Visit to a system integrator that builds pallet-handling cells into its customers' packaging lines.

They want a six-axis industrial robot arm on a floor pedestal, with a fork for pallets. It takes an empty wooden pallet from a machine, turns to the stack and tips it off. They also sell the bare arm for other jobs. They expect 1,500 a year in all.

What they ask:
- 185 kg at the tool flange, tool included; 2.8 m reach to the wrist centre.
- Pallets of 1,200 × 800 mm and 25 kg, one at a time, four a minute, two shifts. They lie on their outer runners, each 100 mm wide. The machine holds the pallet on a middle support 500 mm wide, which reaches 600 mm under its far end.
- Fork no wider than 1,200 mm.
- At least 300° of swing. At least 80°/s on the three main axes and 100°/s on the wrist.
- Repeats within 0.2 mm at the flange.
- Tool flange to ISO 9409-1-160, because they own tools for it.
- Power, fieldbus and one signal at the tool. Lines must survive every wrist movement.
- At most 2,300 kg with pedestal and fork, for a 2.5 t hall crane.
- Floor area 1,700 × 1,000 mm.
- Dry hall with wood dust and splinters.
- Our existing cabinet drives it: 400 V three-phase, 24 V for brakes and signals.
- Without power no joint may drop, and a fitter must be able to free each one by hand. ISO 10218-1 applies.

Price: middle of the market. They'll pay for uptime, not for finish.

The maker is a machine works used to heavy machining. It has no line for motors or precision reducers, and seats above 100 mm are beyond its boring head, so they scatter more.

## Design

## What the load asks of each joint

Full reach sets the shoulder. With 85° of forward lean, the wrist centre stands 320 + 1,071 + 1,406 = 2,797 mm from the swing axis. The flange is 200 mm further, so the payload alone asks 185 × 9.81 × 2.68 = 4.9 kN m of axis 2. The arm's own weight brings this to about 14 kN m (estimate).

The fork sets the wrist. It weighs about 102 kg, centred 0.6 m ahead of axis 5, and the pallet's centre lies at 1.18 m when it ends flush with the tips. Together: 102 × 9.81 × 0.6 + 25 × 9.81 × 1.18 = 890 N m. Fork and pallet weigh 127 kg, so leverage limits the pallet before payload does.

## Main choices

| Question | Taken | Rejected, and why |
|---|---|---|
| Holding up the arm | Spring balancer behind the shoulder | No balance: 14 kN m on a 7 kN m reducer. Counterweight 0.6 m behind: 7,200 / (9.81 × 0.6) = 1,220 kg, near 3,000 kg in all |
| Carrying the lower arm | Reducer on the left, support bearing on the right, 460 mm apart | Reducer alone: its bearings are 70 mm apart. A 12 kN m swing peak would load each with 170 kN, against 26 kN |
| Driving axes 5 and 6 | Motors in the wrist | Motors behind the elbow: long nested shafts with their own bearings, and bevel gears in the wrist. Two 8.6 kg motors cost axis 2 about 0.4 kN m |
| Lines across axis 6 | Slip-ring swivel; its housing stays with the tilt housing | Hose fixed to the fork: it winds a full turn each way |

## Balancing without a counterweight

The balancer's rod pulls on a pin 192 mm from axis 2. Upright, pin, axis and pivot lie almost in line, so there is hardly any moment when none is wanted. Leaning fully forward lengthens the balancer by 202 mm.

Three nested springs share the room, with wires of 23, 19 and 17 mm and about 94 N/mm together. At full reach they pull with 38.5 kN on a lever of 188 mm, which gives 7.2 kN m. Axis 2 keeps about 6.9 kN m of its rated 7.0. That takes a shear modulus of 81.5 GPa. The 78.5 usual for hot-coiled steel gives 91 N/mm and 7.0 kN m, which would overload axis 2: stiffer springs or a lighter arm must make that up.

The price is spring stress: 740 to 760 MPa nominal shear at full lean. That calls for spring steel tempered to 1,800 MPa, shot-peened and preset. In work that repeats all shift, with pallets or any other tool, the controller keeps axis 2 within 60° of lean, where shear peaks at about 620 MPa; reach there is 2,657 mm.

## Motors and reducers

Cycloidal reducers with their own main bearings are bought for five axes. Axis 4 needs a hollow middle for cables, so two spur stages drive it: 143/17 × 111/17 = 54.9.

| Axis | Needs, N m | Rated, N m | Motor × ratio, N m | Motor speed, rpm |
|---|---|---|---|---|
| 1 | acceleration only | 4,900 | 35 × 200 = 7,000 | 3,333 at 100°/s |
| 2 | 6,900 | 7,000 | 35 × 249 = 8,715 | 3,735 at 90°/s |
| 3 | 5,000 (estimate) | 7,000 | 8,715 | 3,735 at 90°/s |
| 4 | 890 | 1,200 | 28 × 54.9 = 1,537 | 1,556 at 170°/s |
| 5 | 890 | 1,200 | 10 × 193.7 = 1,937 | 3,874 at 120°/s |
| 6 | small with the fork | 800 | 10 × 99 = 990 | 3,135 at 190°/s |

Motor 4 is rated at 1,600 rpm; the others may run to 4,000. Full speed is for seconds only.

Play in axis 4 reaches the tool undivided. Ground, paired gears leave 0.04 mm a mesh, or 1.2 minutes of arc: 0.07 mm at the flange with the wrist bent square. The 0.24 mm a mesh that suffices ahead of a reducer would give over 0.4 mm.

## Pieces and how they are made

| Pieces | Material | Process and what it asks |
|---|---|---|
| Foot, frame, lower arm, arm housing, forearm, extension, wrist and tilt housings, balancer castings | Ductile iron | Sand-cast, then milled or turned: draft, 4 mm on most machined faces, cores for the hollows |
| Shoulder bell, gear cover, wrist covers | Aluminium A356 | Gravity die-cast; one wrist cover fits both sides |
| Pedestal | Mild steel S235 | Plasma, saw and laser; welded, stress-relieved, then faced and tapped |
| Gears, layshaft | 16MnCr5 | Hobbed, case-hardened, ground |
| Pins, piston, plates, tool flange | C45 | Turned |
| Support shaft, stop pin, balancer rod | 42CrMo4 | Turned; rod ground where it runs |
| Stop horn | Cast steel | Sand-cast; bends in a full-speed crash and is changed |
| Covers, brackets | S235 or galvanised DX51D | Laser-cut, or sawn from section |
| Balancer springs | Spring steel | Hot-coiled, tempered, ends ground, shot-peened, preset |
| Fork adapter, deck, ribs | S235 | Turned or laser-cut, then welded |
| Tines, beam, side rails | Aluminium 6061-T6, 6063-T6 | Laser or saw, drilled in jigs |

At 1,500 a year patterns and moulds pay, and closed cast shapes need no long welds. The machine works' limit shows in the spigots: 0.06 mm play up to 100 mm diameter, 0.15 mm below 300 and 0.3 mm above. Screw friction, not the spigot, carries torque there. Bearing seats of 125 to 200 mm can't take such play. Whether the works can hold their fit, backed by retaining compound where the ring is pressed in, or must have them bored elsewhere is to be settled before release.

## A fork that shares the pallet with the machine

Each tine is 20 mm plate. Its narrow part covers 285 to 450 mm from the middle near the tip, so the runner at 300 to 400 mm lies fully on it. The tines clear a 500 mm support for over 700 mm from the tip, then widen toward the cross beam. Even if the narrow width ran back to the beam, the tip would sag only about 7 mm under half a pallet and its own weight.

Side rails stand 916 mm apart, which leaves a pallet 58 mm a side. If it lies against one rail, the far runner still has 57 mm of its width on the tine. Two sensors look forward and 10° inward over the rails.

## Cables and hoses

One harness rises through a 96 mm bore in axis 1, where its cables lie loose and twist. It enters the lower arm, crosses the elbow in a 985 mm bow and runs through the forearm to motors 5 and 6. The last cables pass the hollow journal of axis 5.

From a socket on the lower arm the tool lines run outside, the longest stretch in a 1,900 mm hose between ball-joint holders. As the swivel takes up axis 6, the hose's length serves only axes 4 and 5. At the far end of axis 4 it bends on about 110 mm (estimate), tighter than such a hose likes. While it is fitted, the controller stops axis 4 where the hose still keeps its maker's bend radius, an angle to be measured at start-up.

## Stopping and holding

Every motor has a spring-applied brake. A board on the frame gives each one a release button, sunk in a guard. The buttons need the cabinet's 24 V, which fails in a full power cut. For that, a 24 V battery box with its own key switch is to come with each arm and hang on charge beside the cabinet; it isn't in the model yet. With the cabinet locked off, the box's plug takes the place of the cabinet's in the foot's power socket and feeds only the buttons. All six brakes draw 3 × 0.8 + 0.6 + 2 × 0.5 = 4 A, so its 7 Ah hold them open for about an hour. Axis 1 meets a sleeved pin and horn, axes 2 and 3 meet polyurethane buffers, all just beyond their ranges. Axes 4 to 6 have only the controller's limits.

## Building and servicing it

1. Weld, face and anchor the pedestal.
2. With the frame upside down, fit reducer 1, stop pin and foot; turn it over and bolt it down.
3. Lower the arm between the cheeks; push in reducer 2 and the support shaft.
4. Close the balancer in a press. A jack holds its rod out until both ends are pinned.
5. Build the upper arm and wrist as units and screw them on.
6. Close the covers, then add swivel, fork and hose.

Motors come off without opening the arm's main bearings. Their brakes come off too, so the joint must be propped or slung first, as before any brake is freed by its button. The battery that keeps the turn counter running lies behind the board cover; about two years' life is an estimate.

## Check against the brief

| Target | Verdict |
|---|---|
| 2.8 m reach | Met to rounding for occasional moves: 2,797 mm; missed in steady work, where the springs allow 2,657 mm. This stays open: the springs must be redesigned for less stress, or the buyer asked which repeated jobs need more |
| 185 kg | Counted as missed until a test shows otherwise: axis 2 has at best 0.1 kN m to spare by estimate, and castings over their budgeted weight would use that up. 10 kg at 1 m is enough, and finished castings may add 195 kg in all, so those beyond axis 2 must be thinned to below their budgeted weight and their strength worked out again |
| 25 kg pallet, runners, middle support | Met: 890 N m against 1,200 rated on axes 4 and 5; pallets are limited to 30 kg, which leaves torque for acceleration |
| Fork under 1,200 mm | Met: about 1,076 mm over the sensors |
| 300° swing | Met: 340° |
| 80 and 100°/s | Met for short moves: 90 and 120°/s at the slowest; motor heat over a full shift to be tested |
| Four a minute, two shifts | Counted as missed until tested. Nothing clamps the pallet, so friction limits how fast it may swing. The controller raises the fork's tips and caps the speed of every axis while a pallet is on, both set by trials with emergency stops, at some cost in cycle time. Springs have little fatigue margin if every cycle goes to full reach; their life within 60° of lean is still to be worked out |
| 0.2 mm | To be tested |
| ISO 9409-1-160 | Met: 11 threads M12 on a 160 mm circle, 100 mm recess, 12 mm dowel |
| Lines at the tool | Fitted, but the target of every wrist movement is missed: with the hose on, axis 4 stops short of its full range; hose life at that limit to be tested. The hose needs a path with wider bends, or the buyer must say how far axis 4 has to turn |
| 2,300 kg | Met: 1,840 kg budgeted; finished castings may bring about 2,035 kg |
| 1,700 × 1,000 mm | Met: 1,541 × 900 mm |
| Dust | Seals, wiper and filtered breathers fitted; to be tested |
| Existing cabinet | Voltages met: 400 V motors, 24 V brakes; its drives and data link to be tested with the arm |
| No joint drops without power | Spring-applied brakes on all six axes; holding torque to be tested |
| Freeing each joint by hand | Met with the cabinet's 24 V: one button for each of the six brakes. Missed in a full power cut until the battery box is designed |
| ISO 10218-1 | To be assessed, with axes 4 to 6 lacking hard stops |
| Middle price | Not costed; to be worked out before release |

The model below still has the heavy castings. Its release waits for lighter ones, for the battery box, the boring of the bearing seats and the price to be settled, and for trials in which the pallet stays on the fork in an emergency stop. The limits for hose and springs are set at start-up.

design.py (build123d, millimetres) builds the pieces and their assembly, and ends with product, the parts list, where each made piece names the folder of its shop programs. Its other words: bodies: what moves as one, the first standing still; joins: how the copies of a body hold; joints: a tree, each at 0 in the pose drawn; loops: pins that close a linkage; couples: gears, screws, belts and cables; springs: their two ends; order: each copy with the way it comes from, and how far; show: about six seconds of the product at work; stands: false if it is held, hung or bolted down; mounted: what a wall, door or bench holds; yearly: how many are made in a year; spec: the ratings, loads, sizes and flows of such a product; turn: leaves its place by turning; drives: what moves each axis; tools: tool points with their payload; harnesses: wires and cables with their ends, holds and runs, cut to length. Part 1 of 5:

FILE: design.py
"""Six-axis industrial robot, 185 kg at 2.8 m, on its pedestal, with a pallet fork."""
import math
from collections import namedtuple
from functools import cache

from build123d import *


# ---------------------------------------------------------------- axes
PEDESTAL_H = 410
SHOULDER = (320, 780)  # axis 2: ahead of axis 1, above the mounting face
LOWER_ARM_L = 1075
ELBOW_OFFSET = 200
FOREARM_L = 1392
FLANGE_X = 200
ELBOW = (0, LOWER_ARM_L)  # axis 3 in the lower arm
TUBE = (0, ELBOW_OFFSET)  # axis 4 in the arm housing
POSE = {"swing": 80, "shoulder": 48, "elbow": 23, "roll": -99.5, "bend": -93, "turn": 19}
RANGE = {"swing": (-170, 170), "shoulder": (-65, 85), "elbow": (-180, 70), "roll": (-300, 300), "bend": (-120, 120), "turn": (-360, 360)}

# ---------------------------------------------------------------- shop standards
STOCK = 4  # machining allowance on castings
DRAFT = 1.5
HEADROOM = 14  # how far a cut reaches above its face
LEAD_IN = 0.8  # chamfer at the mouth of a milled seat
EDGE = 0.5  # chamfer on turned corners
SLIP = 0.06  # play of a spigot or running fit, off the shaft
PRESS, SHANK_PRESS = 0.04, 0.012  # interference of a press fit, and of a ground pinion shank in its motor shaft
SHANK_PLAY = 0.01
RUBBER_PRESS, LIP_PRESS = 0.3, 1.5  # of a seal or grommet in its bore, and of a lip or sleeve on its shaft
N7, J7 = 0.03, 0.01  # how much a seat is smaller than the outer ring of a large and of a small bearing
BACKLASH, FINE_BACKLASH = 0.12, 0.02  # off the teeth of each gear: before a reducer, and in the train of axis 4
SHRINK_FIT = 0.08
COARSE = {3: 0.5, 4: 0.7, 5: 0.8, 6: 1, 8: 1.25, 10: 1.5, 12: 1.75, 16: 2, 20: 2.5, 24: 3}
CLEARANCE = {3: 3.4, 4: 4.5, 5: 5.5, 6: 6.6, 8: 9, 10: 11, 12: 13.5, 16: 17.5, 20: 22, 24: 26}
CAP_HEAD = {3: (5.5, 2.5), 4: (7, 3), 5: (8.5, 4), 6: (10, 5), 8: (13, 6), 10: (16, 8), 12: (18, 10), 16: (24, 14)}  # ISO 4762: head, key
HEX_HEAD = {20: (30, 12.5), 24: (36, 15)}  # ISO 4017: across flats, height
COUNTERBORE = {4: 8, 6: 11, 8: 15, 10: 17, 12: 20, 16: 26, 24: 56}
OIL_PORT, WRIST_OIL_PORT = (16, 1.5), (10, 1)  # for plugs to DIN 908 and DIN 906
SPOT_FACE = 3  # how far above its face a spot face begins
OVERTRAVEL = 2  # degrees from the end of the range of axes 2 and 3 to their buffers

# A machined feature is reached from "way" ("+Z": from above). "level" is its face's coordinate on that axis,
# and its place is given in the other two: (y, z) for X, (x, z) for Y, (x, y) for Z.
Holes = namedtuple("Holes", "name way level spots d depth blind size pitch thread sink ream", defaults=(False, 0, 0, 0, 0, False))
Seat = namedtuple("Seat", "name way level at steps")  # steps: (diameter, depth); depth 0 only faces it
Pocket = namedtuple("Pocket", "name way level circles depth", defaults=(0,))
Facing = namedtuple("Facing", "name way level circles")  # an open face, for the face mill


def tapped(name, way, level, spots, size, thread, through=False, pitch=None):
    pitch = pitch or COARSE[size]
    return Holes(name, way, level, spots, size - pitch, thread if through else thread + 3 * pitch, not through, size, pitch, thread)


def clear(name, way, level, spots, size, depth, sink=0):
    """Clearance holes for screws of that size; sink is the depth of a counterbore."""
    return Holes(name, way, level, spots, CLEARANCE[size], depth, size=size, sink=sink)


def spigot_d(seat):
    """The spigot for a seat of that diameter; one too large for the boring head scatters more, and has more play."""
    return seat - (SLIP if seat <= 100 else 0.15 if seat < 300 else 0.3)


def oil_ports(way, level, spots, wall, port=OIL_PORT):
    return tapped("oil ports", way, level, spots, port[0], wall, True, port[1])


def spot_faces(holes):
    return Holes("spot faces", holes.way, holes.level + sign(holes.way) * SPOT_FACE, holes.spots, COUNTERBORE[16], SPOT_FACE, True)


def zero_mark(way, level, spot):
    """A drilled dot. Those of two neighbouring links line up where their axis is at zero."""
    return Holes("zero mark", way, level + sign(way), [spot], 4, 3, True)


def sign(way):
    return -1 if way[0] == "-" else 1


def polar(radius, angle, centre=(0, 0)):
    return (centre[0] + radius * math.cos(math.radians(angle)), centre[1] + radius * math.sin(math.radians(angle)))


def ring(radius, count, start=0, centre=(0, 0), group=(0,)):
    return [polar(radius, start + k * 360 / count + a, centre) for k in range(count) for a in group]


def grid(us, vs):
    return [(u, v) for u in us for v in vs]


def moved(spots, to):
    return [(s[0] + to[0], s[1] + to[1], *s[2:]) for s in spots]


def swung(spots, angle):
    return [(*polar(s[1], angle + 90, polar(s[0], angle)), *s[2:]) for s in spots]


# An outline is a list of circles (u, v, radius), anticlockwise, joined by their tangents; a negative radius is a hollow corner.
def oblong(u0, u1, v0, v1, r):
    return [(u1 - r, v0 + r, r), (u1 - r, v1 - r, r), (u0 + r, v1 - r, r), (u0 + r, v0 + r, r)]


def square(side, r, centre=(0, 0), angle=0):
    return [(*p, r) for p in ring((side / 2 - r) * math.sqrt(2), 4, 45 + angle, centre)]


def grown(circles, by):
    return [(u, v, r + by) for u, v, r in circles]


def corners(points):
    """The outline through corners (u, v) or (u, v, radius)."""
    if sum(p[0] * q[1] - p[1] * q[0] for p, q in zip(points, points[1:] + points[:1])) < 0:
        points = points[::-1]
    circles = []
    for before, here, after in zip(points[-1:] + points[:-1], points, points[1:] + points[:1]):
        p, r = Vector(here[:2]), here[2] if len(here) > 2 else 0
        a, b = (Vector(before[:2]) - p).normalized(), (Vector(after[:2]) - p).normalized()
        if r:
            p += (a + b).normalized() * r / math.sin(math.radians(a.get_angle(b)) / 2)
        circles.append((p.X, p.Y, math.copysign(r, b.cross(a).Z)))
    return circles


# ---------------------------------------------------------------- bought drives
MAIN_KEY, PINION_KEY = (8, 7, 40), (5, 5, 22)  # DIN 6885 A: wide, high, long
Motor = namedtuple("Motor", "side flange circle screw spigot waist stator body cap shaft bore shank key draw")  # draw: size, length and grip of the screw that draws the pinion home
MAIN_MOTOR = Motor(side=180, flange=18, circle=200, screw=12, spigot=130, waist=116, stator=145, body=235, cap=55, shaft=40, bore=24, shank=48, key=MAIN_KEY, draw=(8, 70, 56))
ROLL_MOTOR = Motor(side=165, flange=14, circle=190, screw=10, spigot=110, waist=112, stator=145, body=230, cap=45, shaft=30, bore=16, shank=28, key=PINION_KEY, draw=(4, 40, 31))
WRIST_MOTOR = Motor(side=115, flange=10, circle=130, screw=8, spigot=80, waist=76, stator=104, body=160, cap=35, shaft=25, bore=14, shank=28, key=PINION_KEY, draw=(4, 40, 31))
MOTOR_SPIGOT_L, MOTOR_NOSE, MOTOR_SOCKET_L, WRIST_SOCKET_L = 4, 12, 14, 3
Socket = namedtuple("Socket", "plug d at")
MOTOR_SOCKETS = {"power": Socket("M23 6", 26, (0, 0)), "resolver": Socket("M12 8", 14, (28, 0)), "brake": Socket("M8 3", 10, (-26, 0))}
WRIST_SOCKETS = {"power": Socket("M12 power 4", 16, (0, 0)), "resolver": Socket("M12 8", 14, (20, 0)), "brake": Socket("M8 3", 10, (-18, 0))}
Reducer = namedtuple("Reducer", "length case_end output pins body flange flange_from flange_to crank gear case_screw case_spots screw spots")  # radii
SWING_REDUCER = Reducer(180, 160, 195, 235, 255, 285, 75, 110, 145, 55, 12, ring(270, 24, 7.5), 16, ring(170, 3, 60, group=(-27.5, -16.5, -5.5, 5.5, 16.5, 27.5)))
ARM_REDUCER = Reducer(140, 120, 136, 156, 166, 190, 55, 85, 72, 53, 12, ring(178, 24, 7.5), 16, ring(118, 3, 60, group=(-21, -7, 7, 21)) + ring(85, 3, 60, group=(-10, 10)))
BEND_REDUCER = Reducer(76, 66, 74, 86, 93, 110, 38, 56, 40, 29, 10, ring(102, 16), 12, ring(60, 3, 60, group=(-21, 0, 21)))
TURN_REDUCER = Reducer(74, 62, 64, 74, 80, 94, 30, 48, 33, 23, 8, ring(87, 4, 45, group=(-14.25, -4.75, 4.75, 14.25)), 10, ring(41, 3, 60, group=(-26, 0, 26)))
SWING_DRAIN = (95, 0)  # in the carrier of reducer 1
MESH_GAP = 0.4  # between pitch cylinders of a bought unit
CABLE_TUBE = (110, 96)
CENTRE_GEAR_R, CENTRE_GEAR_Z = 140, (184, 204)
FRONT_BEARING, REAR_BEARING = (130, 200, 45), (110, 170, 38)  # 32026, 32022: bore, outside, width
SUPPORT_BEARING, EYE_BEARING, TILT_BEARING = (70, 125, 38), (40, 80, 28), (110, 150, 20)  # BS2-2214-2RS, BS2-2208-2RS, 61922-2RS
PINION_BEARING, IDLER_BEARING = (25, 52, 15), (20, 42, 12)  # NJ 205, 6004
SWING_SEAL, FRONT_SEAL, REAR_SEAL = (110, 140, 12), (160, 200, 15), (95, 120, 12)  # DIN 3760
GROMMET_D, GROMMET_L, GROMMET_COLLAR = 50, 14, (62, 6)
CLAMP_H, CLAMP_SPAN, CLAMP_W = 28, 56, 24  # saddle clamp: height of the bundle, between screws, width
HOSE_D, SLEEVE_D, HOLDER_D, HOLDER_H, HOLDER_W, HOLDER_SPAN, HOLDER_FOOT = 56, 88, 108, 62, 30, 126, 12
BUNDLE = {"foot": 29, "arm": 28, "elbow": 38, "duct": 25, "box": 23, "wrist": 15, "tool": 22}  # bores that grip the harness

# ---------------------------------------------------------------- end stops of axes 2 and 3
BUFFER_D, BUFFER_H, BUFFER_STUD = 50, 32, 16
BufferSeats = namedtuple("BufferSeats", "y z ends")  # on the lower arm: two seats that look away from each other along x
SHOULDER_SEATS = BufferSeats(42, -248, (-29, 29))  # on a heel under the hub
ELBOW_SEATS = BufferSeats(-254, 903, (-157, 126))  # flush in the arm's two flanks


def stop_face(seats, end, axis, turn, behind=0, r=6):
    """Two corners, about the joint's axis, of the face that lies flat on that buffer once the lower arm is turned so against it."""
    x, z = seats.ends[end] + math.copysign(BUFFER_H + behind + r, seats.ends[end]), seats.z - axis[1]
    return swung([(x, z + side * (BUFFER_D / 2 + 3 - r), r) for side in ((-1, 1), (1, -1))[end]], turn)


def stop_lug(seats, end, turn):
    return stop_face(seats, end, (0, 0), turn) + stop_face(seats, end, (0, 0), turn, 12, 20)[::-1]


def middle(circles):
    return tuple(sum(circle[k] for circle in circles) / len(circles) for k in (0, 1))


# ---------------------------------------------------------------- pedestal
PEDESTAL_TOP, PEDESTAL_TOP_T, PEDESTAL_WINDOW_D = oblong(-750, 430, -450, 450, 40), 25, 480
FLOOR_PLATE, FLOOR_PLATE_T = oblong(-200, 200, -445, 445, 10), 20
LEG_SIDE, LEG_WALL, LEG_R, LEG_SPLAY = 160, 8, 16, 15
LEG_H = PEDESTAL_H - PEDESTAL_TOP_T - FLOOR_PLATE_T
LEG_X, LEG_Y = (300, -645), 355  # under the top plate; a foot bolt lies inside each front leg, clear of its seam
LEG_SPREAD = LEG_H * math.tan(math.radians(LEG_SPLAY))
FLOOR_PLATE_X = (LEG_X[0] + LEG_SPREAD, LEG_X[1] - LEG_SPREAD)
ANCHOR_SPOTS = grid((150,), (-390, 390)) + grid((-150,), (-235, 235))

# ---------------------------------------------------------------- foot (x forward, z = 0 on the mounting face)
FOOT_FRONT, FOOT_REAR, FOOT_HALF, FOOT_H, FOOT_WALL = 385, -803, 385, 85, 11
FOOT_PLATE = corners([(FOOT_FRONT, -FOOT_HALF, 200), (FOOT_FRONT, FOOT_HALF, 200), (-600, FOOT_HALF, 40), (-600, -FOOT_HALF, 40)])
BOX_FRONT, BOX_H = -460, 240
FOOT_BOX = oblong(FOOT_REAR, BOX_FRONT, -FOOT_HALF - 3, FOOT_HALF + 3, 40)
TUNNEL, TUNNEL_H = oblong(-560, -120, -115, 115, 40), 165
NECK_Z, SWING_OUTPUT_Z, NECK_UNDER = 220, 215, 180
FOOT_CONE = [(0, 60), (292, 60), (292, 80), (244, 116, 40), (238, 140, 5), (229, 143, 5), (227, 163, 5), (219, 166, 5), (217, 186, 4), (211, 189, 4), (210, NECK_Z + STOCK), (0, NECK_Z + STOCK)]
FOOT_CONE_ROOM = [(0, -STOCK), (262, -STOCK), (262, 80, 20), (224, 112, 30), (194, NECK_UNDER - STOCK, 8), (146, NECK_UNDER - STOCK), (136, NECK_UNDER + 19, 8), (0, NECK_UNDER + 19)]
FOOT_BOLTS = clear("foot bolts", "+Z", FOOT_H, ring(400, 4, 45, group=(-7.5, 7.5)), 24, FOOT_H, sink=9)
BOLT_COLLAR = (COUNTERBORE[FOOT_BOLTS.size] + 14, 12)  # under each bolt's sunk seat: diameter, height
FOOT_COVER, FOOT_COVER_Z, COVER_T = oblong(-745, -500, -352, 352, 16), 226, 4
FOOT_COVER_HOLES = tapped("cover screws", "+Z", FOOT_COVER_Z, grid((-733, -512), (-330, -110, 110, 330)), 6, 14, True)
HAND_HOLE = oblong(-720, -525, -315, 315, 20)
CONNECTOR_X, CONNECTOR_PLATE, CONNECTOR_Z = -790, oblong(-190, 190, 40, 190, 12), 115
CONNECTOR_HOLES = tapped("connector plate screws", "-X", CONNECTOR_X, grid((-178, 0, 178), (52, 178)), 6, 15, True)
SOCKET_Y = {"power": 0, "signal": -118, "customer": 118}
SOCKET_CUT, SOCKET_FLANGE, SOCKET_SPOTS, SOCKET_IN, SOCKET_OUT = (86, 35), (113, 43.4), grid((-51.5, 51.5), (-16, 16)), 24, 28  # size 16B bulkhead housing
FOOT_CLAMP_X = -440
FOOT_CLAMP_HOLES = tapped("clamp screws", "-Z", TUNNEL_H - 18, grid((FOOT_CLAMP_X,), (-CLAMP_SPAN / 2, CLAMP_SPAN / 2)), 6, 18, True)
SWING_CARRIER_HOLES = clear("reducer screws", "+Z", SWING_OUTPUT_Z, SWING_REDUCER.spots, 16, SWING_OUTPUT_Z - NECK_UNDER)
STOP_R, HORN_ANGLE, HORN_TOP, HORN_PAD_Z = 372, 113, 352, 45
HORN_TIP = moved(swung(oblong(-24, 24, -23, 23, 10), HORN_ANGLE - 90), polar(STOP_R, HORN_ANGLE))  # its flanks stand square to the stop pin's path
HORN_ROOT = oblong(-195, -15, 303, 378, 10)
HORN_SECTIONS = [(HORN_ROOT, FOOT_H - STOCK), (oblong(-193, -24, 304, 377, 11), 122), (oblong(-188, -78, 305, 376, 14), 165), (oblong(-183, -104, 306.5, 374.8, 22), 215), (grown(HORN_TIP, 1.2), 295), (HORN_TIP, HORN_TOP)]
HORN_HOLES = clear("horn screws", "-Z", HORN_PAD_Z, grid((-168, -108, -48), (320, 352)), 16, FOOT_H - HORN_PAD_Z)
BOX_WALL, EARTH_LUG_T, EARTH_WASHER = 16, 1, (6.4, 11, 0.7)
EARTH_HOLE = tapped("earth screw", "+Z", 190, [(-550, 200)], 6, 14)
FOOT_CUTS = [
    Facing("mounting face", "-Z", 0, oblong(FOOT_REAR - 5, FOOT_FRONT + 5, -FOOT_HALF - 8, FOOT_HALF + 8, 10)),
    Seat("face for the reducer screws", "-Z", NECK_UNDER, (0, 0), [(370, 0)]),
    Seat("reducer seat", "+Z", NECK_Z, (0, 0), [(430, 0), (2 * SWING_REDUCER.output, NECK_Z - SWING_OUTPUT_Z)]),
    Pocket("cover recess", "+Z", BOX_H, grown(FOOT_COVER, 3), BOX_H - FOOT_COVER_Z),
    Pocket("horn seat", "+Z", FOOT_H, grown(HORN_ROOT, 3)),
    SWING_CARRIER_HOLES, FOOT_BOLTS, FOOT_COVER_HOLES, CONNECTOR_HOLES, FOOT_CLAMP_HOLES,
    spot_faces(HORN_HOLES), HORN_HOLES, spot_faces(EARTH_HOLE), EARTH_HOLE,
    Holes("way to the drain plug", "+Z", SWING_OUTPUT_Z, [SWING_DRAIN], 26, SWING_OUTPUT_Z - NECK_UNDER),
    Holes("side hole", "+Y", FOOT_HALF, [(-60, 28)], 20, FOOT_WALL + 2),
    Holes("lifting holes", "+X", BOX_FRONT - 4, grid((-325, 325), (180,)), 24, 30),
]

# ---------------------------------------------------------------- frame
RING_R, RING_Z, DECK_Z, DECK_UNDER, PAD_Z = 330, SWING_OUTPUT_Z + SWING_REDUCER.flange_to, 445, 431, 460
SKIRT_Z, SKIRT_R, FRAME_WALL = 270, 293, 14  # the skirt hangs over the flange of reducer 1
CHEEK_Y, WALL_Y, SHOULDER_RING_Y, POST_Y = (-452, -365), (70, 98), 150, (-15, 35)
SHOULDER_RING_R, SHOULDER_OUTPUT_Y = 226, 60
PIVOT, BALANCER_Y = (-356, 715), -190
FRAME_RING = [(0, SKIRT_Z - STOCK), (SKIRT_R + 16, SKIRT_Z - STOCK), (SKIRT_R + 19, RING_Z - 10, 60), (RING_R, RING_Z + 55, 90), (RING_R - 4, DECK_Z, 40), (0, DECK_Z)]
CHEEK, CHEEK_EDGE = [(*SHOULDER, 134), (-60, 1215, -400), (*PIVOT, 88), (-120, 590, 110), (240, 580, 100), (372, 672, 72)], 42
HAUNCH = [  # z, x0, x1, y0, corner: it swells out of the ring into the cheek
    (335, -130, 140, -270, 90), (390, -195, 222, -326, 90), (445, -228, 282, -384, 80), (500, -238, 316, -424, 62), (555, -236, 332, -441, 50), (610, -228, 336, -444, 46)]
HAUNCH_Y, HAUNCH_SWEEP = -70, 130
LIFT_BOSS, FILLER_BOSS, FILLER_BOSS_Y = (-205, 425), (-16, 385), -372
SHOULDER_LUGS = [moved(stop_lug(SHOULDER_SEATS, end, -angle - way * OVERTRAVEL), SHOULDER) for end, angle, way in zip((1, 0), RANGE["shoulder"], (-1, 1))]
SHOULDER_LUG_Y = SHOULDER_SEATS.y - 13
LEFT_WALL = [(*middle(SHOULDER_LUGS[0]), 46), (*SHOULDER, SHOULDER_RING_R - 4), (*middle(SHOULDER_LUGS[1]), 46), (122, 455, 22), (280, 352, 22)]
GUSSETS, FRAME_RIB_T = ((120, 295), (215, 225)), 18  # x, and y of the toe on the ring's rim
CROSS_RIB = corners([(WALL_Y[0] + 5, 438), (WALL_Y[0] + 5, 545), (-20, 545, 200), (-320, 455), (-320, 438)])  # carries the wall's rear edge across the deck, under the lower arm's heel
KEEL = corners([(130, 440), (190, 402), (250, 380), (256, 355), (306, 355), (306, 440)])  # the wall runs on through the oil room, over the gears, to the flange
POST, POST_T = [(*PIVOT, 64), (-322, 400, 30), (-262, 400, 30)], 30
POST_KEEL = corners([(-200, 440), (-262, 388, 20), (-262, 355), (-316, 355), (-316, 440)])  # the post runs on through the oil room to the flange
SWING_MOTOR_R, SWING_MOTOR_ANGLE = 165, 145
SWING_MOTOR_AT = polar(SWING_MOTOR_R, SWING_MOTOR_ANGLE)
BOARD_BOX, BOARD_BOX_Y, BOARD_INLET = oblong(-140, 105, 430, 680, 34), (244, 362), (35, 560)
STOP_PIN_AT, STOP_LUG_Z, STOP_LUG_TOP, STOP_PIN_D, STOP_PIN_SEAT = polar(STOP_R, HORN_ANGLE - 180), 365, 468, 45, 45
STOP_SLEEVE = (STOP_PIN_D, 65, 50)
PIVOT_D, SUPPORT_D = 45, 80
SWING_CASE_HOLES = tapped("reducer 1 screws", "-Z", RING_Z, SWING_REDUCER.case_spots, 12, 24)
SWING_MOTOR_HOLES = tapped("motor 1 screws", "+Z", PAD_Z, ring(MAIN_MOTOR.circle / 2, 4, SWING_MOTOR_ANGLE + 45, SWING_MOTOR_AT), 12, 21)
BRIDGE_SPAN, BRIDGE_ANGLE = 170, 10
BRIDGE_HOLES = tapped("bridge screws", "+Z", PAD_Z, ring(BRIDGE_SPAN / 2, 2, BRIDGE_ANGLE), 6, 12)
SHOULDER_CASE_HOLES = tapped("reducer 2 screws", "+Y", SHOULDER_OUTPUT_Y + ARM_REDUCER.flange_from, moved(ARM_REDUCER.case_spots, SHOULDER), 12, 24)
BELL_SPOTS, BELL_SPIGOT_D = ring(211, 12, 15), 396
BELL_HOLES = tapped("bell screws", "+Y", SHOULDER_RING_Y, moved(BELL_SPOTS, SHOULDER), 8, 19)
CHEEK_SEAT_Y = -417
SUPPORT_SPOTS, PIVOT_SPOTS = ring(57, 6), ring(35, 4, 45)
SUPPORT_HOLES = tapped("support shaft screws", "-Y", CHEEK_SEAT_Y, moved(SUPPORT_SPOTS, SHOULDER), 10, 18)
PIVOT_FACE = 218  # from the balancer's middle to each pin's flange
PIVOT_HOLES = [tapped("pivot screws", way, BALANCER_Y + side * PIVOT_FACE, moved(PIVOT_SPOTS, PIVOT), 8, 15) for way, side in (("-Y", -1), ("+Y", 1))]
BOARD_COVER_HOLES = tapped("board cover screws", "+Y", BOARD_BOX_Y[1], grid((-130, 95), (480, 560, 640)), 6, 12)
BATTERY_AT, BATTERY_SIZE, BATTERY_SPAN = (-80, 560), (50, 20, 60), 76
BATTERY_HOLES = tapped("battery screws", "+Y", BOARD_BOX_Y[0] + 14, ring(BATTERY_SPAN / 2, 2, 90, BATTERY_AT), 4, 14, True)
LIFTING_HOLES = [tapped("lifting threads", "-Y", y, spots, 20, 30)._replace(depth=depth, blind=False) for y, spots, depth in ((CHEEK_Y[0] - 8, [(118, 765), (205, 690)], 36), (-428, [LIFT_BOSS], 52))]
SWING_FILLER, SWING_VENTS = oil_ports("-Y", FILLER_BOSS_Y, [FILLER_BOSS], 20)._replace(depth=75), oil_ports("+Z", DECK_Z, [(185, -125), (-120, -190)], DECK_Z - DECK_UNDER)
SWING_LEVEL_PORT = oil_ports("-X", -338, [(-70, 416)], 20)._replace(depth=48)  # the oil stands halfway up the centre gear and its pinion
FRAME_CUTS = [
    Seat("edge of the skirt", "-Z", SKIRT_Z, (0, 0), [(2 * RING_R, 0)]),
    Seat("reducer 1 seat", "-Z", RING_Z, (0, 0), [(2 * SKIRT_R - 6, 0), (2 * SWING_REDUCER.body, 40)]),
    Pocket("motor 1 face", "+Z", PAD_Z, square(196, 45, SWING_MOTOR_AT, SWING_MOTOR_ANGLE)),
    Seat("seal seat", "-Z", DECK_UNDER, (0, 0), [(SWING_SEAL[1], 13), (CABLE_TUBE[0] + 8, 35)]),
    Seat("motor 1 bore", "+Z", PAD_Z, SWING_MOTOR_AT, [(MAIN_MOTOR.spigot, 37)]),
    Seat("reducer 2 seat", "+Y", SHOULDER_RING_Y, SHOULDER, [(2 * SHOULDER_RING_R + 4, 0), (BELL_SPIGOT_D, 5), (2 * ARM_REDUCER.flange + 4, 35), (2 * ARM_REDUCER.body, 82)]),
    Seat("support shaft seat", "-Y", CHEEK_SEAT_Y, SHOULDER, [(150, 0), (SUPPORT_D, 54)]),
    Seat("right pivot seat", "-Y", PIVOT_HOLES[0].level, PIVOT, [(96, 0), (PIVOT_D, 45)]),
    Seat("left pivot seat", "+Y", PIVOT_HOLES[1].level, PIVOT, [(96, 0), (PIVOT_D, 45)]),
    Facing("board box rim", "+Y", BOARD_BOX_Y[1], grown(BOARD_BOX, 2)),
    SWING_CASE_HOLES, SWING_MOTOR_HOLES, BRIDGE_HOLES, SHOULDER_CASE_HOLES, BELL_HOLES, SUPPORT_HOLES, *PIVOT_HOLES, BOARD_COVER_HOLES, BATTERY_HOLES,
    Seat("stop pin seat", "-Z", STOP_LUG_Z, STOP_PIN_AT, [(STOP_PIN_D, STOP_PIN_SEAT)]),
    tapped("stop pin thread", "-Z", STOP_LUG_Z + STOP_PIN_SEAT, [STOP_PIN_AT], 24, 36),
    *LIFTING_HOLES, SWING_LEVEL_PORT, SWING_FILLER, SWING_VENTS,
    zero_mark("+Y", polar(RING_R - 1, HORN_ANGLE)[1], (polar(RING_R - 1, HORN_ANGLE)[0], HORN_TOP + 46)), zero_mark("-Y", WALL_Y[0], polar(208, 0, SHOULDER)),
]
SHOULDER_MOTOR_Y, BELL_FLANGE_Y = 240, 170
BELL_OIL = oil_ports("+Y", SHOULDER_MOTOR_Y, ring(120, 2, 90), 32)
BELL_SCREWS = clear("flange screws", "+Y", BELL_FLANGE_Y + 2, BELL_SPOTS, 8, 22, sink=2)
BELL_CUTS = [
    Seat("motor seat", "+Y", SHOULDER_MOTOR_Y, (0, 0), [(320, 0), (MAIN_MOTOR.spigot, 34)]),
    tapped("motor screws", "+Y", SHOULDER_MOTOR_Y, ring(MAIN_MOTOR.circle / 2, 4, 45), 12, 21),
    BELL_OIL,
]

# ---------------------------------------------------------------- lower arm (z along it from axis 2)
ARM_WALL, ARM_RIGHT, HEAD_R, HEAD_Y, ELBOW_OUTPUT_Y, CUP_FLOOR = 10, -352, 166, (-365, -224), -230, -272
ARM_ROWS = [  # z, y0, y1, x0, x1
    (20, -340, 20, -104, 108), (160, -343, 32, -128, 146), (300, -345, 5, -140, 152), (440, -345, -62, -149, 138),
    (580, -345, -140, -154, 120), (720, -345, -200, -155, 112), (860, -345, -226, -155, 118), (1000, -345, -232, -150, 134), (1080, -345, -234, -146, 142)]
ARM_FULLNESS = 5
HUB = [(0, ARM_RIGHT - STOCK), (128, ARM_RIGHT - STOCK, 10), (130, -150, 200), (196, 15, 60), (200, 68, 2), (0, 68)]
HUB_ROOM = [(0, -298), (76, -298, 4), (77, -337, 6), (115, -337, 10), (117, -150, 200), (179, 18, 40), (180, 46, 10), (143, 46, 10), (140, 18, 4), (62, 18, 4), (58, 42, 10), (0, 42)]
EYE_PIN, EAR_Y = (-191, -18), ((-248, -212), (-168, -132))
HUB_WEB, HUB_WEB_HOLE = oblong(-239, -221, -160, 120, 7), 140  # across the hub behind the right ear
CABLE_SLOT_Y, CABLE_SLOT_TOP = (-116, -12), 330
KEYHOLE, KEYHOLE_RIM = [(*ELBOW, 138), (0, 830, 82)], [(*ELBOW, HEAD_R + 3), (0, 830, 110)]
HATCH, HATCH_RIM = [(0, 540, 64), (0, 380, 64)], [(0, 540, 84), (0, 380, 84)]
HATCH_HOLES = tapped("hatch screws", "-Y", ARM_RIGHT, grid((-71, 71), (380, 540)) + [(0, 309), (0, 611)], 6, 12)
HATCH_CLAMP_Z, HATCH_SOCKET_Z, HATCH_POST = 385, 530, 100
ELBOW_CLAMP_AT, ELBOW_CLAMP_Y = (0, 800), -258
ELBOW_CLAMP_HOLES = tapped("clamp screws", "-Y", ELBOW_CLAMP_Y, ring(CLAMP_SPAN / 2, 2, 0, ELBOW_CLAMP_AT), 6, 12)
RAIL_X, RAIL_T, RAIL_Y, RAIL_Z = -178, 10, -357, (545, 1170)
RAIL_HOLES = tapped("rail screws", "-X", RAIL_X, grid((-302,), (600, 830)), 12, 21)
LOWER_SLEEVE_Z = (660, 1200)
SHOULDER_CARRIER_HOLES = tapped("reducer 2 screws", "+Y", SHOULDER_OUTPUT_Y, ARM_REDUCER.spots, 16, 31)
ELBOW_CARRIER_HOLES = clear("reducer 3 screws", "-Y", CUP_FLOOR, moved(ARM_REDUCER.spots, ELBOW), 16, ELBOW_OUTPUT_Y - CUP_FLOOR, sink=17)
CAP_SPOTS = ring(100, 3)
CAP_HOLES = tapped("cap screws", "-Y", CUP_FLOOR, moved(CAP_SPOTS, ELBOW), 6, 12)
EAR_FACE, EYE_KEEPER = -240, 29
EYE_PIN_HOLE = tapped("pin screw", "-Y", EAR_FACE, [polar(EYE_KEEPER, 180, EYE_PIN)], 6, 12)
BUFFER_HOLES = [tapped("buffer studs", way, x, [(seats.y, seats.z)], 12, 20) for seats in (SHOULDER_SEATS, ELBOW_SEATS) for way, x in zip(("-X", "+X"), seats.ends)]
LOWER_ARM_CUTS = [
    Seat("reducer 2 seat", "+Y", SHOULDER_OUTPUT_Y + 6, (0, 0), [(410, 0), (2 * ARM_REDUCER.output, 6)]),
    Seat("reducer 3 seat", "+Y", HEAD_Y[1], ELBOW, [(2 * HEAD_R + 6, 0), (2 * ARM_REDUCER.output, HEAD_Y[1] - ELBOW_OUTPUT_Y)]),
    Seat("support bearing seat", "-Y", ARM_RIGHT, (0, 0), [(264, 0), (SUPPORT_BEARING[1] - N7, SUPPORT_BEARING[2] + 4), (112, 56)]),
    Seat("pin bore", "-Y", EAR_FACE, EYE_PIN, [(78, 0), (EYE_BEARING[0], 108)]),
    Pocket("hatch rim", "-Y", ARM_RIGHT, grown(HATCH_RIM, 2)),
    SHOULDER_CARRIER_HOLES, ELBOW_CARRIER_HOLES, CAP_HOLES, HATCH_HOLES, ELBOW_CLAMP_HOLES, EYE_PIN_HOLE, RAIL_HOLES, *BUFFER_HOLES,
    zero_mark("+X", 199, (58, 0)), zero_mark("-X", -HEAD_R, (-232, LOWER_ARM_L)),
]

# ---------------------------------------------------------------- balancer (x along it from its pivot)
BALANCER_REAR, BALANCER_NOSE, BALANCER_BORE, TRUNNION_Y = -250, 345, 126, 170
SPRING_SEAT = {"outer": 222, "inner": 250, "core": 276}  # one in each step of the nose
BALANCER_SKIN = [(0, BALANCER_REAR - 2), (149, BALANCER_REAR - 2, 2), (149, -218, 6), (143, -208, 6), (143, 236, 10), (124, 240, 5), (121, 264, 10), (100, 268, 5), (99, 291.7, 6), (56, 292.7, 14), (48, BALANCER_NOSE + STOCK), (0, BALANCER_NOSE + STOCK)]
BALANCER_ROOM = [(0, BALANCER_REAR - 10), (BALANCER_BORE, BALANCER_REAR - 10), (BALANCER_BORE, -218), (133, -195), (133, 190), (BALANCER_BORE, 210), (BALANCER_BORE, SPRING_SEAT["outer"], 2.5), (99.5, SPRING_SEAT["outer"]), (99, SPRING_SEAT["inner"], 2.5), (78.5, SPRING_SEAT["inner"]),
                 (78, SPRING_SEAT["core"], 2.5), (24, SPRING_SEAT["core"]), (24, BALANCER_NOSE + 8), (0, BALANCER_NOSE + 8)]
LID_T = 16
LID_HOLES = tapped("lid screws", "-X", BALANCER_REAR, ring(137.5, 10, 18), 10, 18)
ROD_D, ROD_BUSH, GUIDE_BUSH, PIVOT_BUSH = 50, (50, 56, 50), (22, 28, 30), (PIVOT_D, 50, 25)
ROD_WIPER = (ROD_D, 62, 7)
BALANCER_VENTS = tapped("vents", "+X", 292, ring(84, 4, 45), WRIST_OIL_PORT[0], 11, pitch=WRIST_OIL_PORT[1])._replace(depth=292 - SPRING_SEAT["inner"], blind=False)  # for sintered filters
BALANCER_CUTS = [
    Seat("lid seat", "-X", BALANCER_REAR, (0, 0), [(304, 0)]),
    Seat("rod bush seat", "+X", BALANCER_NOSE, (0, 0), [(104, 0), ROD_WIPER[1:], (ROD_BUSH[1], ROD_WIPER[2] + ROD_BUSH[2]), (53, 70)]),
    *[Seat("pivot bush seat", way, side * TRUNNION_Y, (0, 0), [(112, 0), (PIVOT_BUSH[1], 29)]) for way, side in (("-Y", -1), ("+Y", 1))],
    LID_HOLES, BALANCER_VENTS,
]
LID_SEATS = Holes("spot faces", "-X", BALANCER_REAR - LID_T - SPOT_FACE, LID_HOLES.spots, COUNTERBORE[10], SPOT_FACE, True)
LID_CUTS = [Facing("joint face", "+X", BALANCER_REAR, [(0, 0, 152)]), clear("screws", "+X", BALANCER_REAR, LID_HOLES.spots, 10, LID_T), tapped("guide bar thread", "+X", BALANCER_REAR, [(0, 0)], 16, 24)]
PISTON_TO_EYE, PISTON_T, EYE_SHANK, EYE_T = 702, 22, 95, 36
# Together 94 N/mm: 19 kN with the arm upright and 39 kN at full reach, which leaves axis 2 at most 6.9 kN m of the rated load.
# Their nominal shear goes from 350..420 MPa upright to 580..620 at 60 degrees and 740..760 at 85. They are shot-peened and preset, with ground ends
SPRING_GRADE, SPRING_HRC = "54SiCr6 to EN 10089, peeled", 52
SPRINGS = {"outer": dict(wire=23, outer=246, active_coils=6.5, free_length=635, hand="right"), "inner": dict(wire=19, outer=194, active_coils=9.5, free_length=710, hand="left"),
           "core": dict(wire=17, outer=150, active_coils=12.5, free_length=670, hand="right")}
EYE_AT = polar(math.hypot(*EYE_PIN), math.degrees(math.atan2(EYE_PIN[1], EYE_PIN[0])) - POSE["shoulder"], SHOULDER)
BALANCER_L, BALANCER_TILT = math.dist(EYE_AT, PIVOT), math.degrees(math.atan2(EYE_AT[1] - PIVOT[1], EYE_AT[0] - PIVOT[0]))
PISTON_X = BALANCER_L - PISTON_TO_EYE
SPRING_L = {name: seat - PISTON_X for name, seat in SPRING_SEAT.items()}

# ---------------------------------------------------------------- arm housing (x along the forearm from axis 3)
Gear = namedtuple("Gear", "module teeth width backlash", defaults=(BACKLASH,))
ROLL_WHEEL, ROLL_PINION = Gear(2.5, 111, 35, FINE_BACKLASH), Gear(2.5, 17, 46, FINE_BACKLASH)
FIRST_WHEEL, MOTOR_PINION = Gear(1.25, 143, 16, FINE_BACKLASH), Gear(1.25, 17, 19, FINE_BACKLASH)
LAYSHAFT = (ROLL_WHEEL.module * (ROLL_WHEEL.teeth + ROLL_PINION.teeth) / 2, ELBOW_OFFSET)
ROLL_MOTOR_AT = (LAYSHAFT[0] + FIRST_WHEEL.module * (FIRST_WHEEL.teeth + MOTOR_PINION.teeth) / 2, ELBOW_OFFSET)
ELBOW_FACE_Y, ELBOW_MOTOR_Y, BARREL_R = ELBOW_OUTPUT_Y + ARM_REDUCER.flange_to, 110, 198
GEAR_FACE, GEAR_FLOOR, GEAR_WALL, ROLL_MOTOR_X, HOUSING_FRONT, GEAR_COVER_X = -215, -191, -172, -160, 290, -295
GEAR_CASE = [(*TUBE, 180), (*ROLL_MOTOR_AT, 122)]
FRONT_BEARING_X, REAR_BEARING_X = 225, -149  # their shoulders in the housing
BARREL = [(0, ELBOW_FACE_Y - STOCK), (BARREL_R - 4, ELBOW_FACE_Y - STOCK), (BARREL_R, 0), (BARREL_R - 2, 32, 30), (134, 72, 20), (130, ELBOW_MOTOR_Y + STOCK), (0, ELBOW_MOTOR_Y + STOCK)]
BARREL_ROOM = [(0, ELBOW_FACE_Y - STOCK), (162, ELBOW_FACE_Y - STOCK), (162, -108), (182, -98, 8), (184, 24, 24), (116, 64, 10), (106, 78, 8), (61, 78), (61, ELBOW_MOTOR_Y + STOCK), (0, ELBOW_MOTOR_Y + STOCK)]
SNOUT = [(0, -200), (130, -200), (124, -120, 100), (113, -60, 100), (113, 150, 80), (128, 210, 60), (128, 252, 6), (138, 258, 6), (138, HOUSING_FRONT + 2, 2), (0, HOUSING_FRONT + 2)]
SNOUT_ROOM = [(0, GEAR_FACE - STOCK), (81, GEAR_FACE - STOCK), (81, REAR_BEARING_X - STOCK), (78, REAR_BEARING_X - STOCK), (78, -135), (90, -120), (90, 195), (90, FRONT_BEARING_X + STOCK), (96, FRONT_BEARING_X + STOCK), (96, HOUSING_FRONT + 10), (0, HOUSING_FRONT + 10)]
TOP_Z, TOP_RIB_X, TOP_T = 364, (-60, 85), 8
DUCT, DUCT_HALF = (195, 320), 125
HUMP_AT = (0, ELBOW_OFFSET + 24)  # the full back over the forearm's bearings
HUMP = [(0, -190), (140, -190), (132, -110, 200), (130, 130, 200), (100, 246), (0, 246)]
HUMP_ROOM = [(0, -125), (108, -125, 30), (108, 150, 45), (0, 150)]
ELBOW_FACES = [stop_face(ELBOW_SEATS, end, ELBOW, angle + way * OVERTRAVEL, r=14) for end, (angle, way) in enumerate(zip(RANGE["elbow"], (-1, 1)))]
ELBOW_HORN = ELBOW_FACES[0][:1] + ELBOW_FACES[1]  # the two faces share its third corner
ELBOW_CASE_HOLES = tapped("reducer 3 screws", "-Y", ELBOW_FACE_Y, ARM_REDUCER.case_spots, 12, 24)
ELBOW_MOTOR_HOLES = tapped("motor 3 screws", "+Y", ELBOW_MOTOR_Y, ring(MAIN_MOTOR.circle / 2, 4, 45), 12, 21)
ROLL_MOTOR_HOLES = tapped("motor 4 screws", "+X", ROLL_MOTOR_X, ring(ROLL_MOTOR.circle / 2, 4, 45, ROLL_MOTOR_AT), 10, 19)
GEAR_COVER_SPOTS = [polar(165, a, TUBE) for a in range(80, 281, 40)] + [polar(107, a, ROLL_MOTOR_AT) for a in (-70, 0, 70)] + grid((160,), (ELBOW_OFFSET - 133, ELBOW_OFFSET + 133))
GEAR_COVER_HOLES = tapped("gear cover screws", "-X", GEAR_FACE, GEAR_COVER_SPOTS, 8, 17)
GEAR_DOWEL, GEAR_DOWEL_SPOTS = (10, 30), [polar(165, 140, TUBE), polar(107, -25, ROLL_MOTOR_AT)]  # a round and a diamond pin, reamed in the set-ups of the bearing seats
DIAMOND_PLAY = 0.05
GEAR_DOWEL_LINE = math.degrees(math.atan2(*[b - a for a, b in zip(*GEAR_DOWEL_SPOTS)][::-1]))
GEAR_DOWEL_HOLES = Holes("dowel holes", "-X", GEAR_FACE, GEAR_DOWEL_SPOTS, GEAR_DOWEL[0], GEAR_DOWEL[1] / 2 + 2, True, ream=True)
TOP_HOLES = tapped("top plate screws", "+Z", TOP_Z, grid(TOP_RIB_X, (-65, 65)), 12, 21)
ELBOW_OIL = oil_ports("+Y", ELBOW_MOTOR_Y, [(0, -106), (-106, 0)], 52)
ARM_HOUSING_CUTS = [
    Seat("reducer 3 seat", "-Y", ELBOW_FACE_Y, (0, 0), [(2 * BARREL_R - 4, 0), (2 * ARM_REDUCER.body, 41)]),
    Seat("motor 3 seat", "+Y", ELBOW_MOTOR_Y, (0, 0), [(264, 0), (MAIN_MOTOR.spigot, 34)]),
    Seat("front bearing seat", "+X", HOUSING_FRONT, TUBE, [(282, 0), (FRONT_BEARING[1] - N7, HOUSING_FRONT - FRONT_BEARING_X)]),
    Facing("gear cover face", "-X", GEAR_FACE, grown(GEAR_CASE, 3)),
    Seat("first wheel pocket", "-X", GEAR_FACE, LAYSHAFT, [(190, GEAR_FLOOR - GEAR_FACE), (PINION_BEARING[1] - J7, 39), (42, 41)]),
    Seat("rear bearing seat", "-X", GEAR_FACE, TUBE, [(REAR_BEARING[1] - N7, REAR_BEARING_X - GEAR_FACE)]),
    Seat("motor 4 bore", "-X", GEAR_FACE, ROLL_MOTOR_AT, [(ROLL_MOTOR.spigot, 66)]),
    Pocket("motor 4 face", "+X", ROLL_MOTOR_X, square(ROLL_MOTOR.side + 16, 12, ROLL_MOTOR_AT)),
    *[Seat("grommet seat", way, side * DUCT_HALF, DUCT, [(GROMMET_D, GROMMET_L + 2)]) for way, side in (("-Y", -1), ("+Y", 1))],
    ELBOW_CASE_HOLES, ELBOW_MOTOR_HOLES, ROLL_MOTOR_HOLES, GEAR_COVER_HOLES, TOP_HOLES, ELBOW_OIL,
    Facing("top pads", "+Z", TOP_Z, oblong(-90, 115, -100, 100, 5)),
    GEAR_DOWEL_HOLES, zero_mark("-X", 4 - BARREL_R, (ELBOW_FACE_Y + 6, 0)), zero_mark("+Z", ELBOW_OFFSET + 138, (HOUSING_FRONT - 8, 0)),
]
GEAR_COVER_SCREWS = clear("screws", "-X", GEAR_COVER_X, GEAR_COVER_SPOTS, 8, GEAR_FACE - GEAR_COVER_X, sink=29)
GUIDE_PLATE_R, GUIDE_PLATE_SPOTS = 120, ring(100, 4, 45)
GUIDE_PLATE_HOLES = tapped("guide plate screws", "-X", GEAR_COVER_X, moved(GUIDE_PLATE_SPOTS, TUBE), 6, 11)
GEAR_OIL = oil_ports("-X", GEAR_COVER_X, ring(45, 2, 90, ROLL_MOTOR_AT), 17)
GEAR_ROOF, LAYSHAFT_END = -278, -277
GEAR_COVER_CUTS = [
    Facing("joint face", "+X", GEAR_FACE, grown(GEAR_CASE, 3)),
    Seat("layshaft bearing seat", "+X", LAYSHAFT_END + PINION_BEARING[2], LAYSHAFT, [(84, 0), (PINION_BEARING[1] - J7, PINION_BEARING[2]), (42, 17)]),
    Seat("seal seat", "-X", GEAR_COVER_X, TUBE, [(REAR_SEAL[1], 14), (104, 19)]),
    GEAR_COVER_SCREWS, GUIDE_PLATE_HOLES, GEAR_OIL, GEAR_DOWEL_HOLES._replace(way="+X"),
]
TOP_PLATE = corners([(-85, -100, 15), (130, -138, 15), (265, -138, 15), (265, 510, 15), (110, 548, 15), (-85, 585, 15)])
TOP_BAR_X, TOP_BAR_Y, TOP_BAR, TOP_BAR_SCREW_Y = 30, (-90, 605), (70, 40, 3), (-40, 510)
UPPER_HOLDER, UPPER_HOLDER_TURN = (215, -50), -16  # x, y on the top plate
HOSE_SLEEVE_D, HOSE_SLEEVE_L, HOSE_SLEEVE_BACK = 74, (160, 75), 48  # at the arm housing and at the wrist; from the middle of the ball
BALL_D, BALL_CLAMP_D, BALL_H, BALL_SPAN = 108, 126, 68, 148
BALL_SET = ((-9, -4), (-20, 8))  # how far each sleeve is tilted about two axes before its clamp is shut

# ---------------------------------------------------------------- forearm (x from axis 3)
FOREARM_REAR, FOREARM_END, EXTENSION_L = -293, 695, 250
TUBE_R, JOINT_R, JOINT_T, FLARE_L = 96, 119, 22, 95
TUBE_SPIGOT, JOINT_SPIGOT = (104, 5), (180, 5)
JOINT_SPOTS, WRIST_SPOTS = ring(72, 12, 15), ring(107, 12)  # the extension's screws lie inside it, and the wrist's in pockets of its flare
WHEEL_SEAT_D, WHEEL_X, LOCK_NUT = 105, (-255, -187), (100, 130, 18)  # KM20
SHOULDER_X, FOREARM_NECK_D, SETTING_RING_L = FRONT_BEARING_X + FRONT_BEARING[2], 118, 12
FOREARM_STEPS = [(REAR_SEAL[0], -275), (LOCK_NUT[0], -253), (96, -248), (WHEEL_SEAT_D + SHRINK_FIT, WHEEL_X[1] + 2), (REAR_BEARING[0] + 0.01, REAR_BEARING_X + SETTING_RING_L)]  # diameter, up to x
FOREARM_SKIN = [(0, FOREARM_REAR), (52, FOREARM_REAR), (59, -250), (62, -160), (62, 205), (69, 215), (69, 260), (84, 266), (84, 296), (92, 302, 6), (TUBE_R + 3, 600, 900), (TUBE_R, FOREARM_END), (TUBE_R, FOREARM_END + 7), (0, FOREARM_END + 7)]
FOREARM_ROOM = [(0, FOREARM_REAR - 2), (32, FOREARM_REAR - 2), (32, -150), (46, -110), (47, 250, 40), (81, 320, 40), (88, 600, 200), (85, FOREARM_END - JOINT_T - 1, 5), (42, FOREARM_END - JOINT_T - 1), (42, FOREARM_END + 12), (0, FOREARM_END + 12)]
WHEEL_KEY, FIRST_KEY, WHEEL_KEY_X, KEYSEAT_R = (28, 16, 50), (8, 7, 18), -217, 5.5  # DIN 6885 B and A: wide, high, long
FOREARM_HOLES = [tapped("extension screws", "+X", FOREARM_END, JOINT_SPOTS, 12, JOINT_T + 1, True), zero_mark("+Z", 92, (312, 0))]
EXTENSION_TIP = EXTENSION_L + JOINT_SPIGOT[1]
EXTENSION_POCKETS = [Holes("seats of the forearm screws", "+X", EXTENSION_TIP, JOINT_SPOTS, COUNTERBORE[12], EXTENSION_TIP - JOINT_T, True),
                     Holes("pockets of the wrist screws", "-X", EXTENSION_L - FLARE_L - 20, WRIST_SPOTS, COUNTERBORE[12], FLARE_L + 20 - JOINT_T, True)]
EXTENSION_HOLES = [clear("forearm screws", "-X", 0, JOINT_SPOTS, 12, JOINT_T), clear("wrist screws", "+X", EXTENSION_L, WRIST_SPOTS, 12, JOINT_T)]
EXTENSION_CUTS = [Seat("forearm recess", "-X", 0, (0, 0), [(2 * TUBE_R + 6, 0), (TUBE_SPIGOT[0], 6)]), *EXTENSION_POCKETS, *EXTENSION_HOLES]

# ---------------------------------------------------------------- wrist (x from the wrist centre, y along axis 5)
BEND_WHEEL, BEND_IDLER, BEND_PINION = Gear(2, 55, 14), Gear(2, 73, 12), Gear(2, 23, 14)
IDLER_AT = (-BEND_WHEEL.module * (BEND_WHEEL.teeth + BEND_IDLER.teeth) / 2, 0)
BEND_MOTOR_AT = (IDLER_AT[0] - BEND_IDLER.module * (BEND_IDLER.teeth + BEND_PINION.teeth) / 2, 0)
WRIST_REAR, WRIST_HALF, GAP_HALF, WRIST_COVER_H = FOREARM_END + EXTENSION_L - FOREARM_L, 148, 98, 33
CHEEK_R = 132
WRIST_SIDE = [(0, 0, CHEEK_R), (*BEND_MOTOR_AT, 97)]
WRIST_NECK = [  # x, half width, half height, fullness
    (WRIST_REAR - 2, JOINT_R, JOINT_R, 2), (-410, 120, 117, 2.05), (-350, 127, 108, 2.3), (-290, 137, 105, 2.7), (-230, 143, 109, 3), (-150, 144, 121, 3)]
WRIST_NECK_ROOM = [(WRIST_REAR + 14, 86, 86, 2), (-405, 100, 97, 2.05), (-350, 115, 96, 2.3), (-290, 124, 93, 2.7), (-215, 118, 92, 3)]
COVER_DOME = [(-STOCK, 0, 0), (8, 1.6, 2.2), (19, 6, 8.5), (28, 18, 25), (WRIST_COVER_H, 42, 50)]  # height, and how far it has drawn in at the round and at the narrow end

THROAT = corners([(-132, -36, 40), (-215, -150, 10), (170, -150, 10), (170, 150, 10), (-215, 150, 10), (-132, 36, 40)])
BEND_OUTPUT_Y, BEND_MOTOR_Y, BEND_GEAR_Y, BEND_PLATE_D, BEND_PLATE_T, TILT_HALF = 80, 134, 157, 156, 12, 83
BEND_CASE_HOLES = tapped("reducer 5 screws", "+Y", BEND_OUTPUT_Y + BEND_REDUCER.flange_from, BEND_REDUCER.case_spots, BEND_REDUCER.case_screw, 20, True)
BEND_PLATE_SPOTS = ring(69, 4)
BEND_PLATE_HOLES = tapped("motor plate screws", "+Y", BEND_MOTOR_Y, moved(BEND_PLATE_SPOTS, BEND_MOTOR_AT), 6, 12)
WRIST_COVER_SPOTS = [polar(CHEEK_R - 11, a) for a in (-100, -34, 34, 100)] + [polar(85, a, BEND_MOTOR_AT) for a in (130, 230)] + grid((-150,), (-98, 98))
TILT_BEARING_Y, TILT_FLOAT = -104, 1.5  # reducer 5 locates the axis, and this outer ring slides in its seat
BEND_OIL = [oil_ports(way, sign(way) * CHEEK_R, [(0, WRIST_HALF - 10)], 11, WRIST_OIL_PORT)._replace(depth=20) for way in ("+Z", "-Z")]  # filler and drain
WRIST_CUTS = [
    Seat("extension recess", "-X", WRIST_REAR, (0, 0), [(2 * JOINT_R + 6, 0), (JOINT_SPIGOT[0], 6)]),
    *[Facing("cover face", way, side * WRIST_HALF, grown(WRIST_SIDE, 4)) for way, side in (("-Y", -1), ("+Y", 1))],
    Seat("reducer 5 seat", "+Y", WRIST_HALF, (0, 0), [(2 * BEND_REDUCER.flange + 4, WRIST_HALF - BEND_CASE_HOLES.level), (2 * BEND_REDUCER.body, 52)]),
    Seat("motor plate seat", "+Y", WRIST_HALF, BEND_MOTOR_AT, [(BEND_PLATE_D, WRIST_HALF - BEND_MOTOR_Y)]),
    Seat("support bearing seat", "-Y", -WRIST_HALF, (0, 0), [(TILT_BEARING[1], WRIST_HALF + TILT_BEARING_Y + TILT_FLOAT), (140, 52)]),
    tapped("extension screws", "-X", WRIST_REAR, WRIST_SPOTS, 12, 21),
    *[tapped("cover screws", way, side * WRIST_HALF, WRIST_COVER_SPOTS, 6, 13) for way, side in (("-Y", -1), ("+Y", 1))],
    Holes("idler stud bore", "+Y", WRIST_HALF, [IDLER_AT], 20, 28, True, ream=True), BEND_CASE_HOLES, BEND_PLATE_HOLES,
    *BEND_OIL, zero_mark("+X", CHEEK_R + 1, (-GAP_HALF - 6, 0)),
]
WRIST_COVER_SCREWS = clear("screws", "+Y", WRIST_HALF + WRIST_COVER_H, WRIST_COVER_SPOTS, 6, WRIST_COVER_H, sink=23)
WRIST_COVER_CUTS = [Facing("joint face", "-Y", WRIST_HALF, grown(WRIST_SIDE, 3)), WRIST_COVER_SCREWS]
TILT_X, TURN_MOTOR_X, TURN_OUTPUT_X, TURN_PILOT_D, TOOL_FLANGE_T, JOURNAL_BORE, JOURNAL_L = (-78, 95), 84, 172, 156, 31, 70, 50
TILT_SECTION, TILT_ROOM = oblong(-88.5, 88.5, -85, 85, 30), square(WRIST_MOTOR.side + 7, 22)
JOURNAL_HOLES = tapped("journal screws", "-Y", -BEND_OUTPUT_Y, ring(45, 6), 8, 19, True)
TURN_CASE_HOLES = tapped("reducer 6 screws", "+X", TILT_X[1], TURN_REDUCER.case_spots, TURN_REDUCER.case_screw, 21)
TURN_PILOT = Seat("motor plate seat", "+X", TILT_X[1], (0, 0), [(250, 0), (TURN_PILOT_D, TILT_X[1] - TURN_MOTOR_X + 1)])
OVER_WALLS = [(x, z) for x, z in BEND_REDUCER.spots if abs(z) > WRIST_MOTOR.side / 2]
TILT_CUTS = [
    TURN_PILOT,
    *[Facing("side face", way, side * TILT_HALF, oblong(TILT_X[0] - 3, TILT_X[1] + 6, -85, 85, 3)) for way, side in (("-Y", -1), ("+Y", 1))],
    Seat("reducer 5 seat", "+Y", TILT_HALF, (0, 0), [(2 * BEND_REDUCER.output, TILT_HALF - BEND_OUTPUT_Y)]),
    Seat("journal seat", "-Y", -TILT_HALF, (0, 0), [(TILT_BEARING[0], TILT_HALF - BEND_OUTPUT_Y), (JOURNAL_BORE, 24)]),
    tapped("reducer 5 screws", "+Y", BEND_OUTPUT_Y, [spot for spot in BEND_REDUCER.spots if spot not in OVER_WALLS], BEND_REDUCER.screw, 30, True),
    tapped("reducer 5 screws over the walls", "+Y", BEND_OUTPUT_Y, OVER_WALLS, BEND_REDUCER.screw, 20)._replace(depth=23), JOURNAL_HOLES, TURN_CASE_HOLES,
]
TOOL_CIRCLE, TOOL_RECESS, TOOL_DOWEL = 160, (100, 8), 12  # ISO 9409-1-160-11-M12
DOWEL_SPOT = polar(TOOL_CIRCLE / 2, 0)
TOOL_SPOTS = ring(TOOL_CIRCLE / 2, 4, 45, group=(-15, 15))

# ---------------------------------------------------------------- swivel (z along axis 6 from the tool flange, x along the hose arm)
# Its slip rings carry the fork's lines across axis 6. Its housing stays with the tilt housing and holds the hose, which so never winds round that axis.
SWIVEL_D, SWIVEL_HUB_D, SWIVEL_L, SWIVEL_OUTLET, SWIVEL_SOCKET = 225, 184, 40, (48, 48), (122, -56)
HOSE_ARM_ANGLE, HOSE_ARM_X, HOSE_ARM_D, HOSE_ARM_END, HOSE_END_X = 205, (140, 310), 40, (26, 36), 410  # end: diameter and length of each pin
ARM_SOCKET, ARM_SCREW_X = (44, 36), (HOSE_ARM_X[0] - 18, HOSE_ARM_X[1] + 18)
STAY, STAY_W, STAY_ANGLE = (80, 40, 8), 28, 315
STAY_X, STAY_R = TURN_OUTPUT_X - TURN_REDUCER.flange_from, SWIVEL_D / 2 + STAY[2]
STAY_FOOT_SPOTS = TURN_REDUCER.case_spots[13:15]
STAY_HOLES = [clear("reducer screws", "-X", 0, moved(swung(STAY_FOOT_SPOTS, 180 - STAY_ANGLE), (STAY_R, 0)), 8, STAY[2]), clear("swivel screws", "-Y", 0, grid((70,), (-7, 7)), 6, STAY[2])]
SWIVEL_STAY_SPOTS, SWIVEL_THREAD = [(v, u + STAY_X - FLANGE_X) for u, v in STAY_HOLES[1].spots], 14

# ---------------------------------------------------------------- fork (x along axis 6 from the wrist centre, z up)
ADAPTER_D, ADAPTER_T, DECK_T, TINE_T, RIB_T, RIB_Y = 210, 20, 15, 20, 12, 87
DECK_X = FLANGE_X + SWIVEL_L + ADAPTER_T
DECK = corners([(DECK_X, -100), (282, -232, 20), (548, -232, 8), (548, 232, 8), (282, 232, 20), (DECK_X, 100)])
BEAM_X, BEAM_HALF, BEAM_T = (390, 550), 536, 40
TINE = corners([(BEAM_X[0], 95, 6), (590, 95, 60), (1135, 280, 300), (1780, 285, 30), (1780, 450, 30), (BEAM_X[0], 450, 6)])
DECK_SPOTS, TINE_SPOTS = grid((420, 520), (125, 205)), grid((420, 520), (400,))
SIDE_RAIL, SIDE_RAIL_X, SIDE_RAIL_Y, SIDE_RAIL_SCREW_X = (40, 3), (395, 1810), 478, (420, 520)
JUNCTION_AT, JUNCTION_SIZE, JUNCTION_SPAN = (324, -140), (70, 90, 44), 86
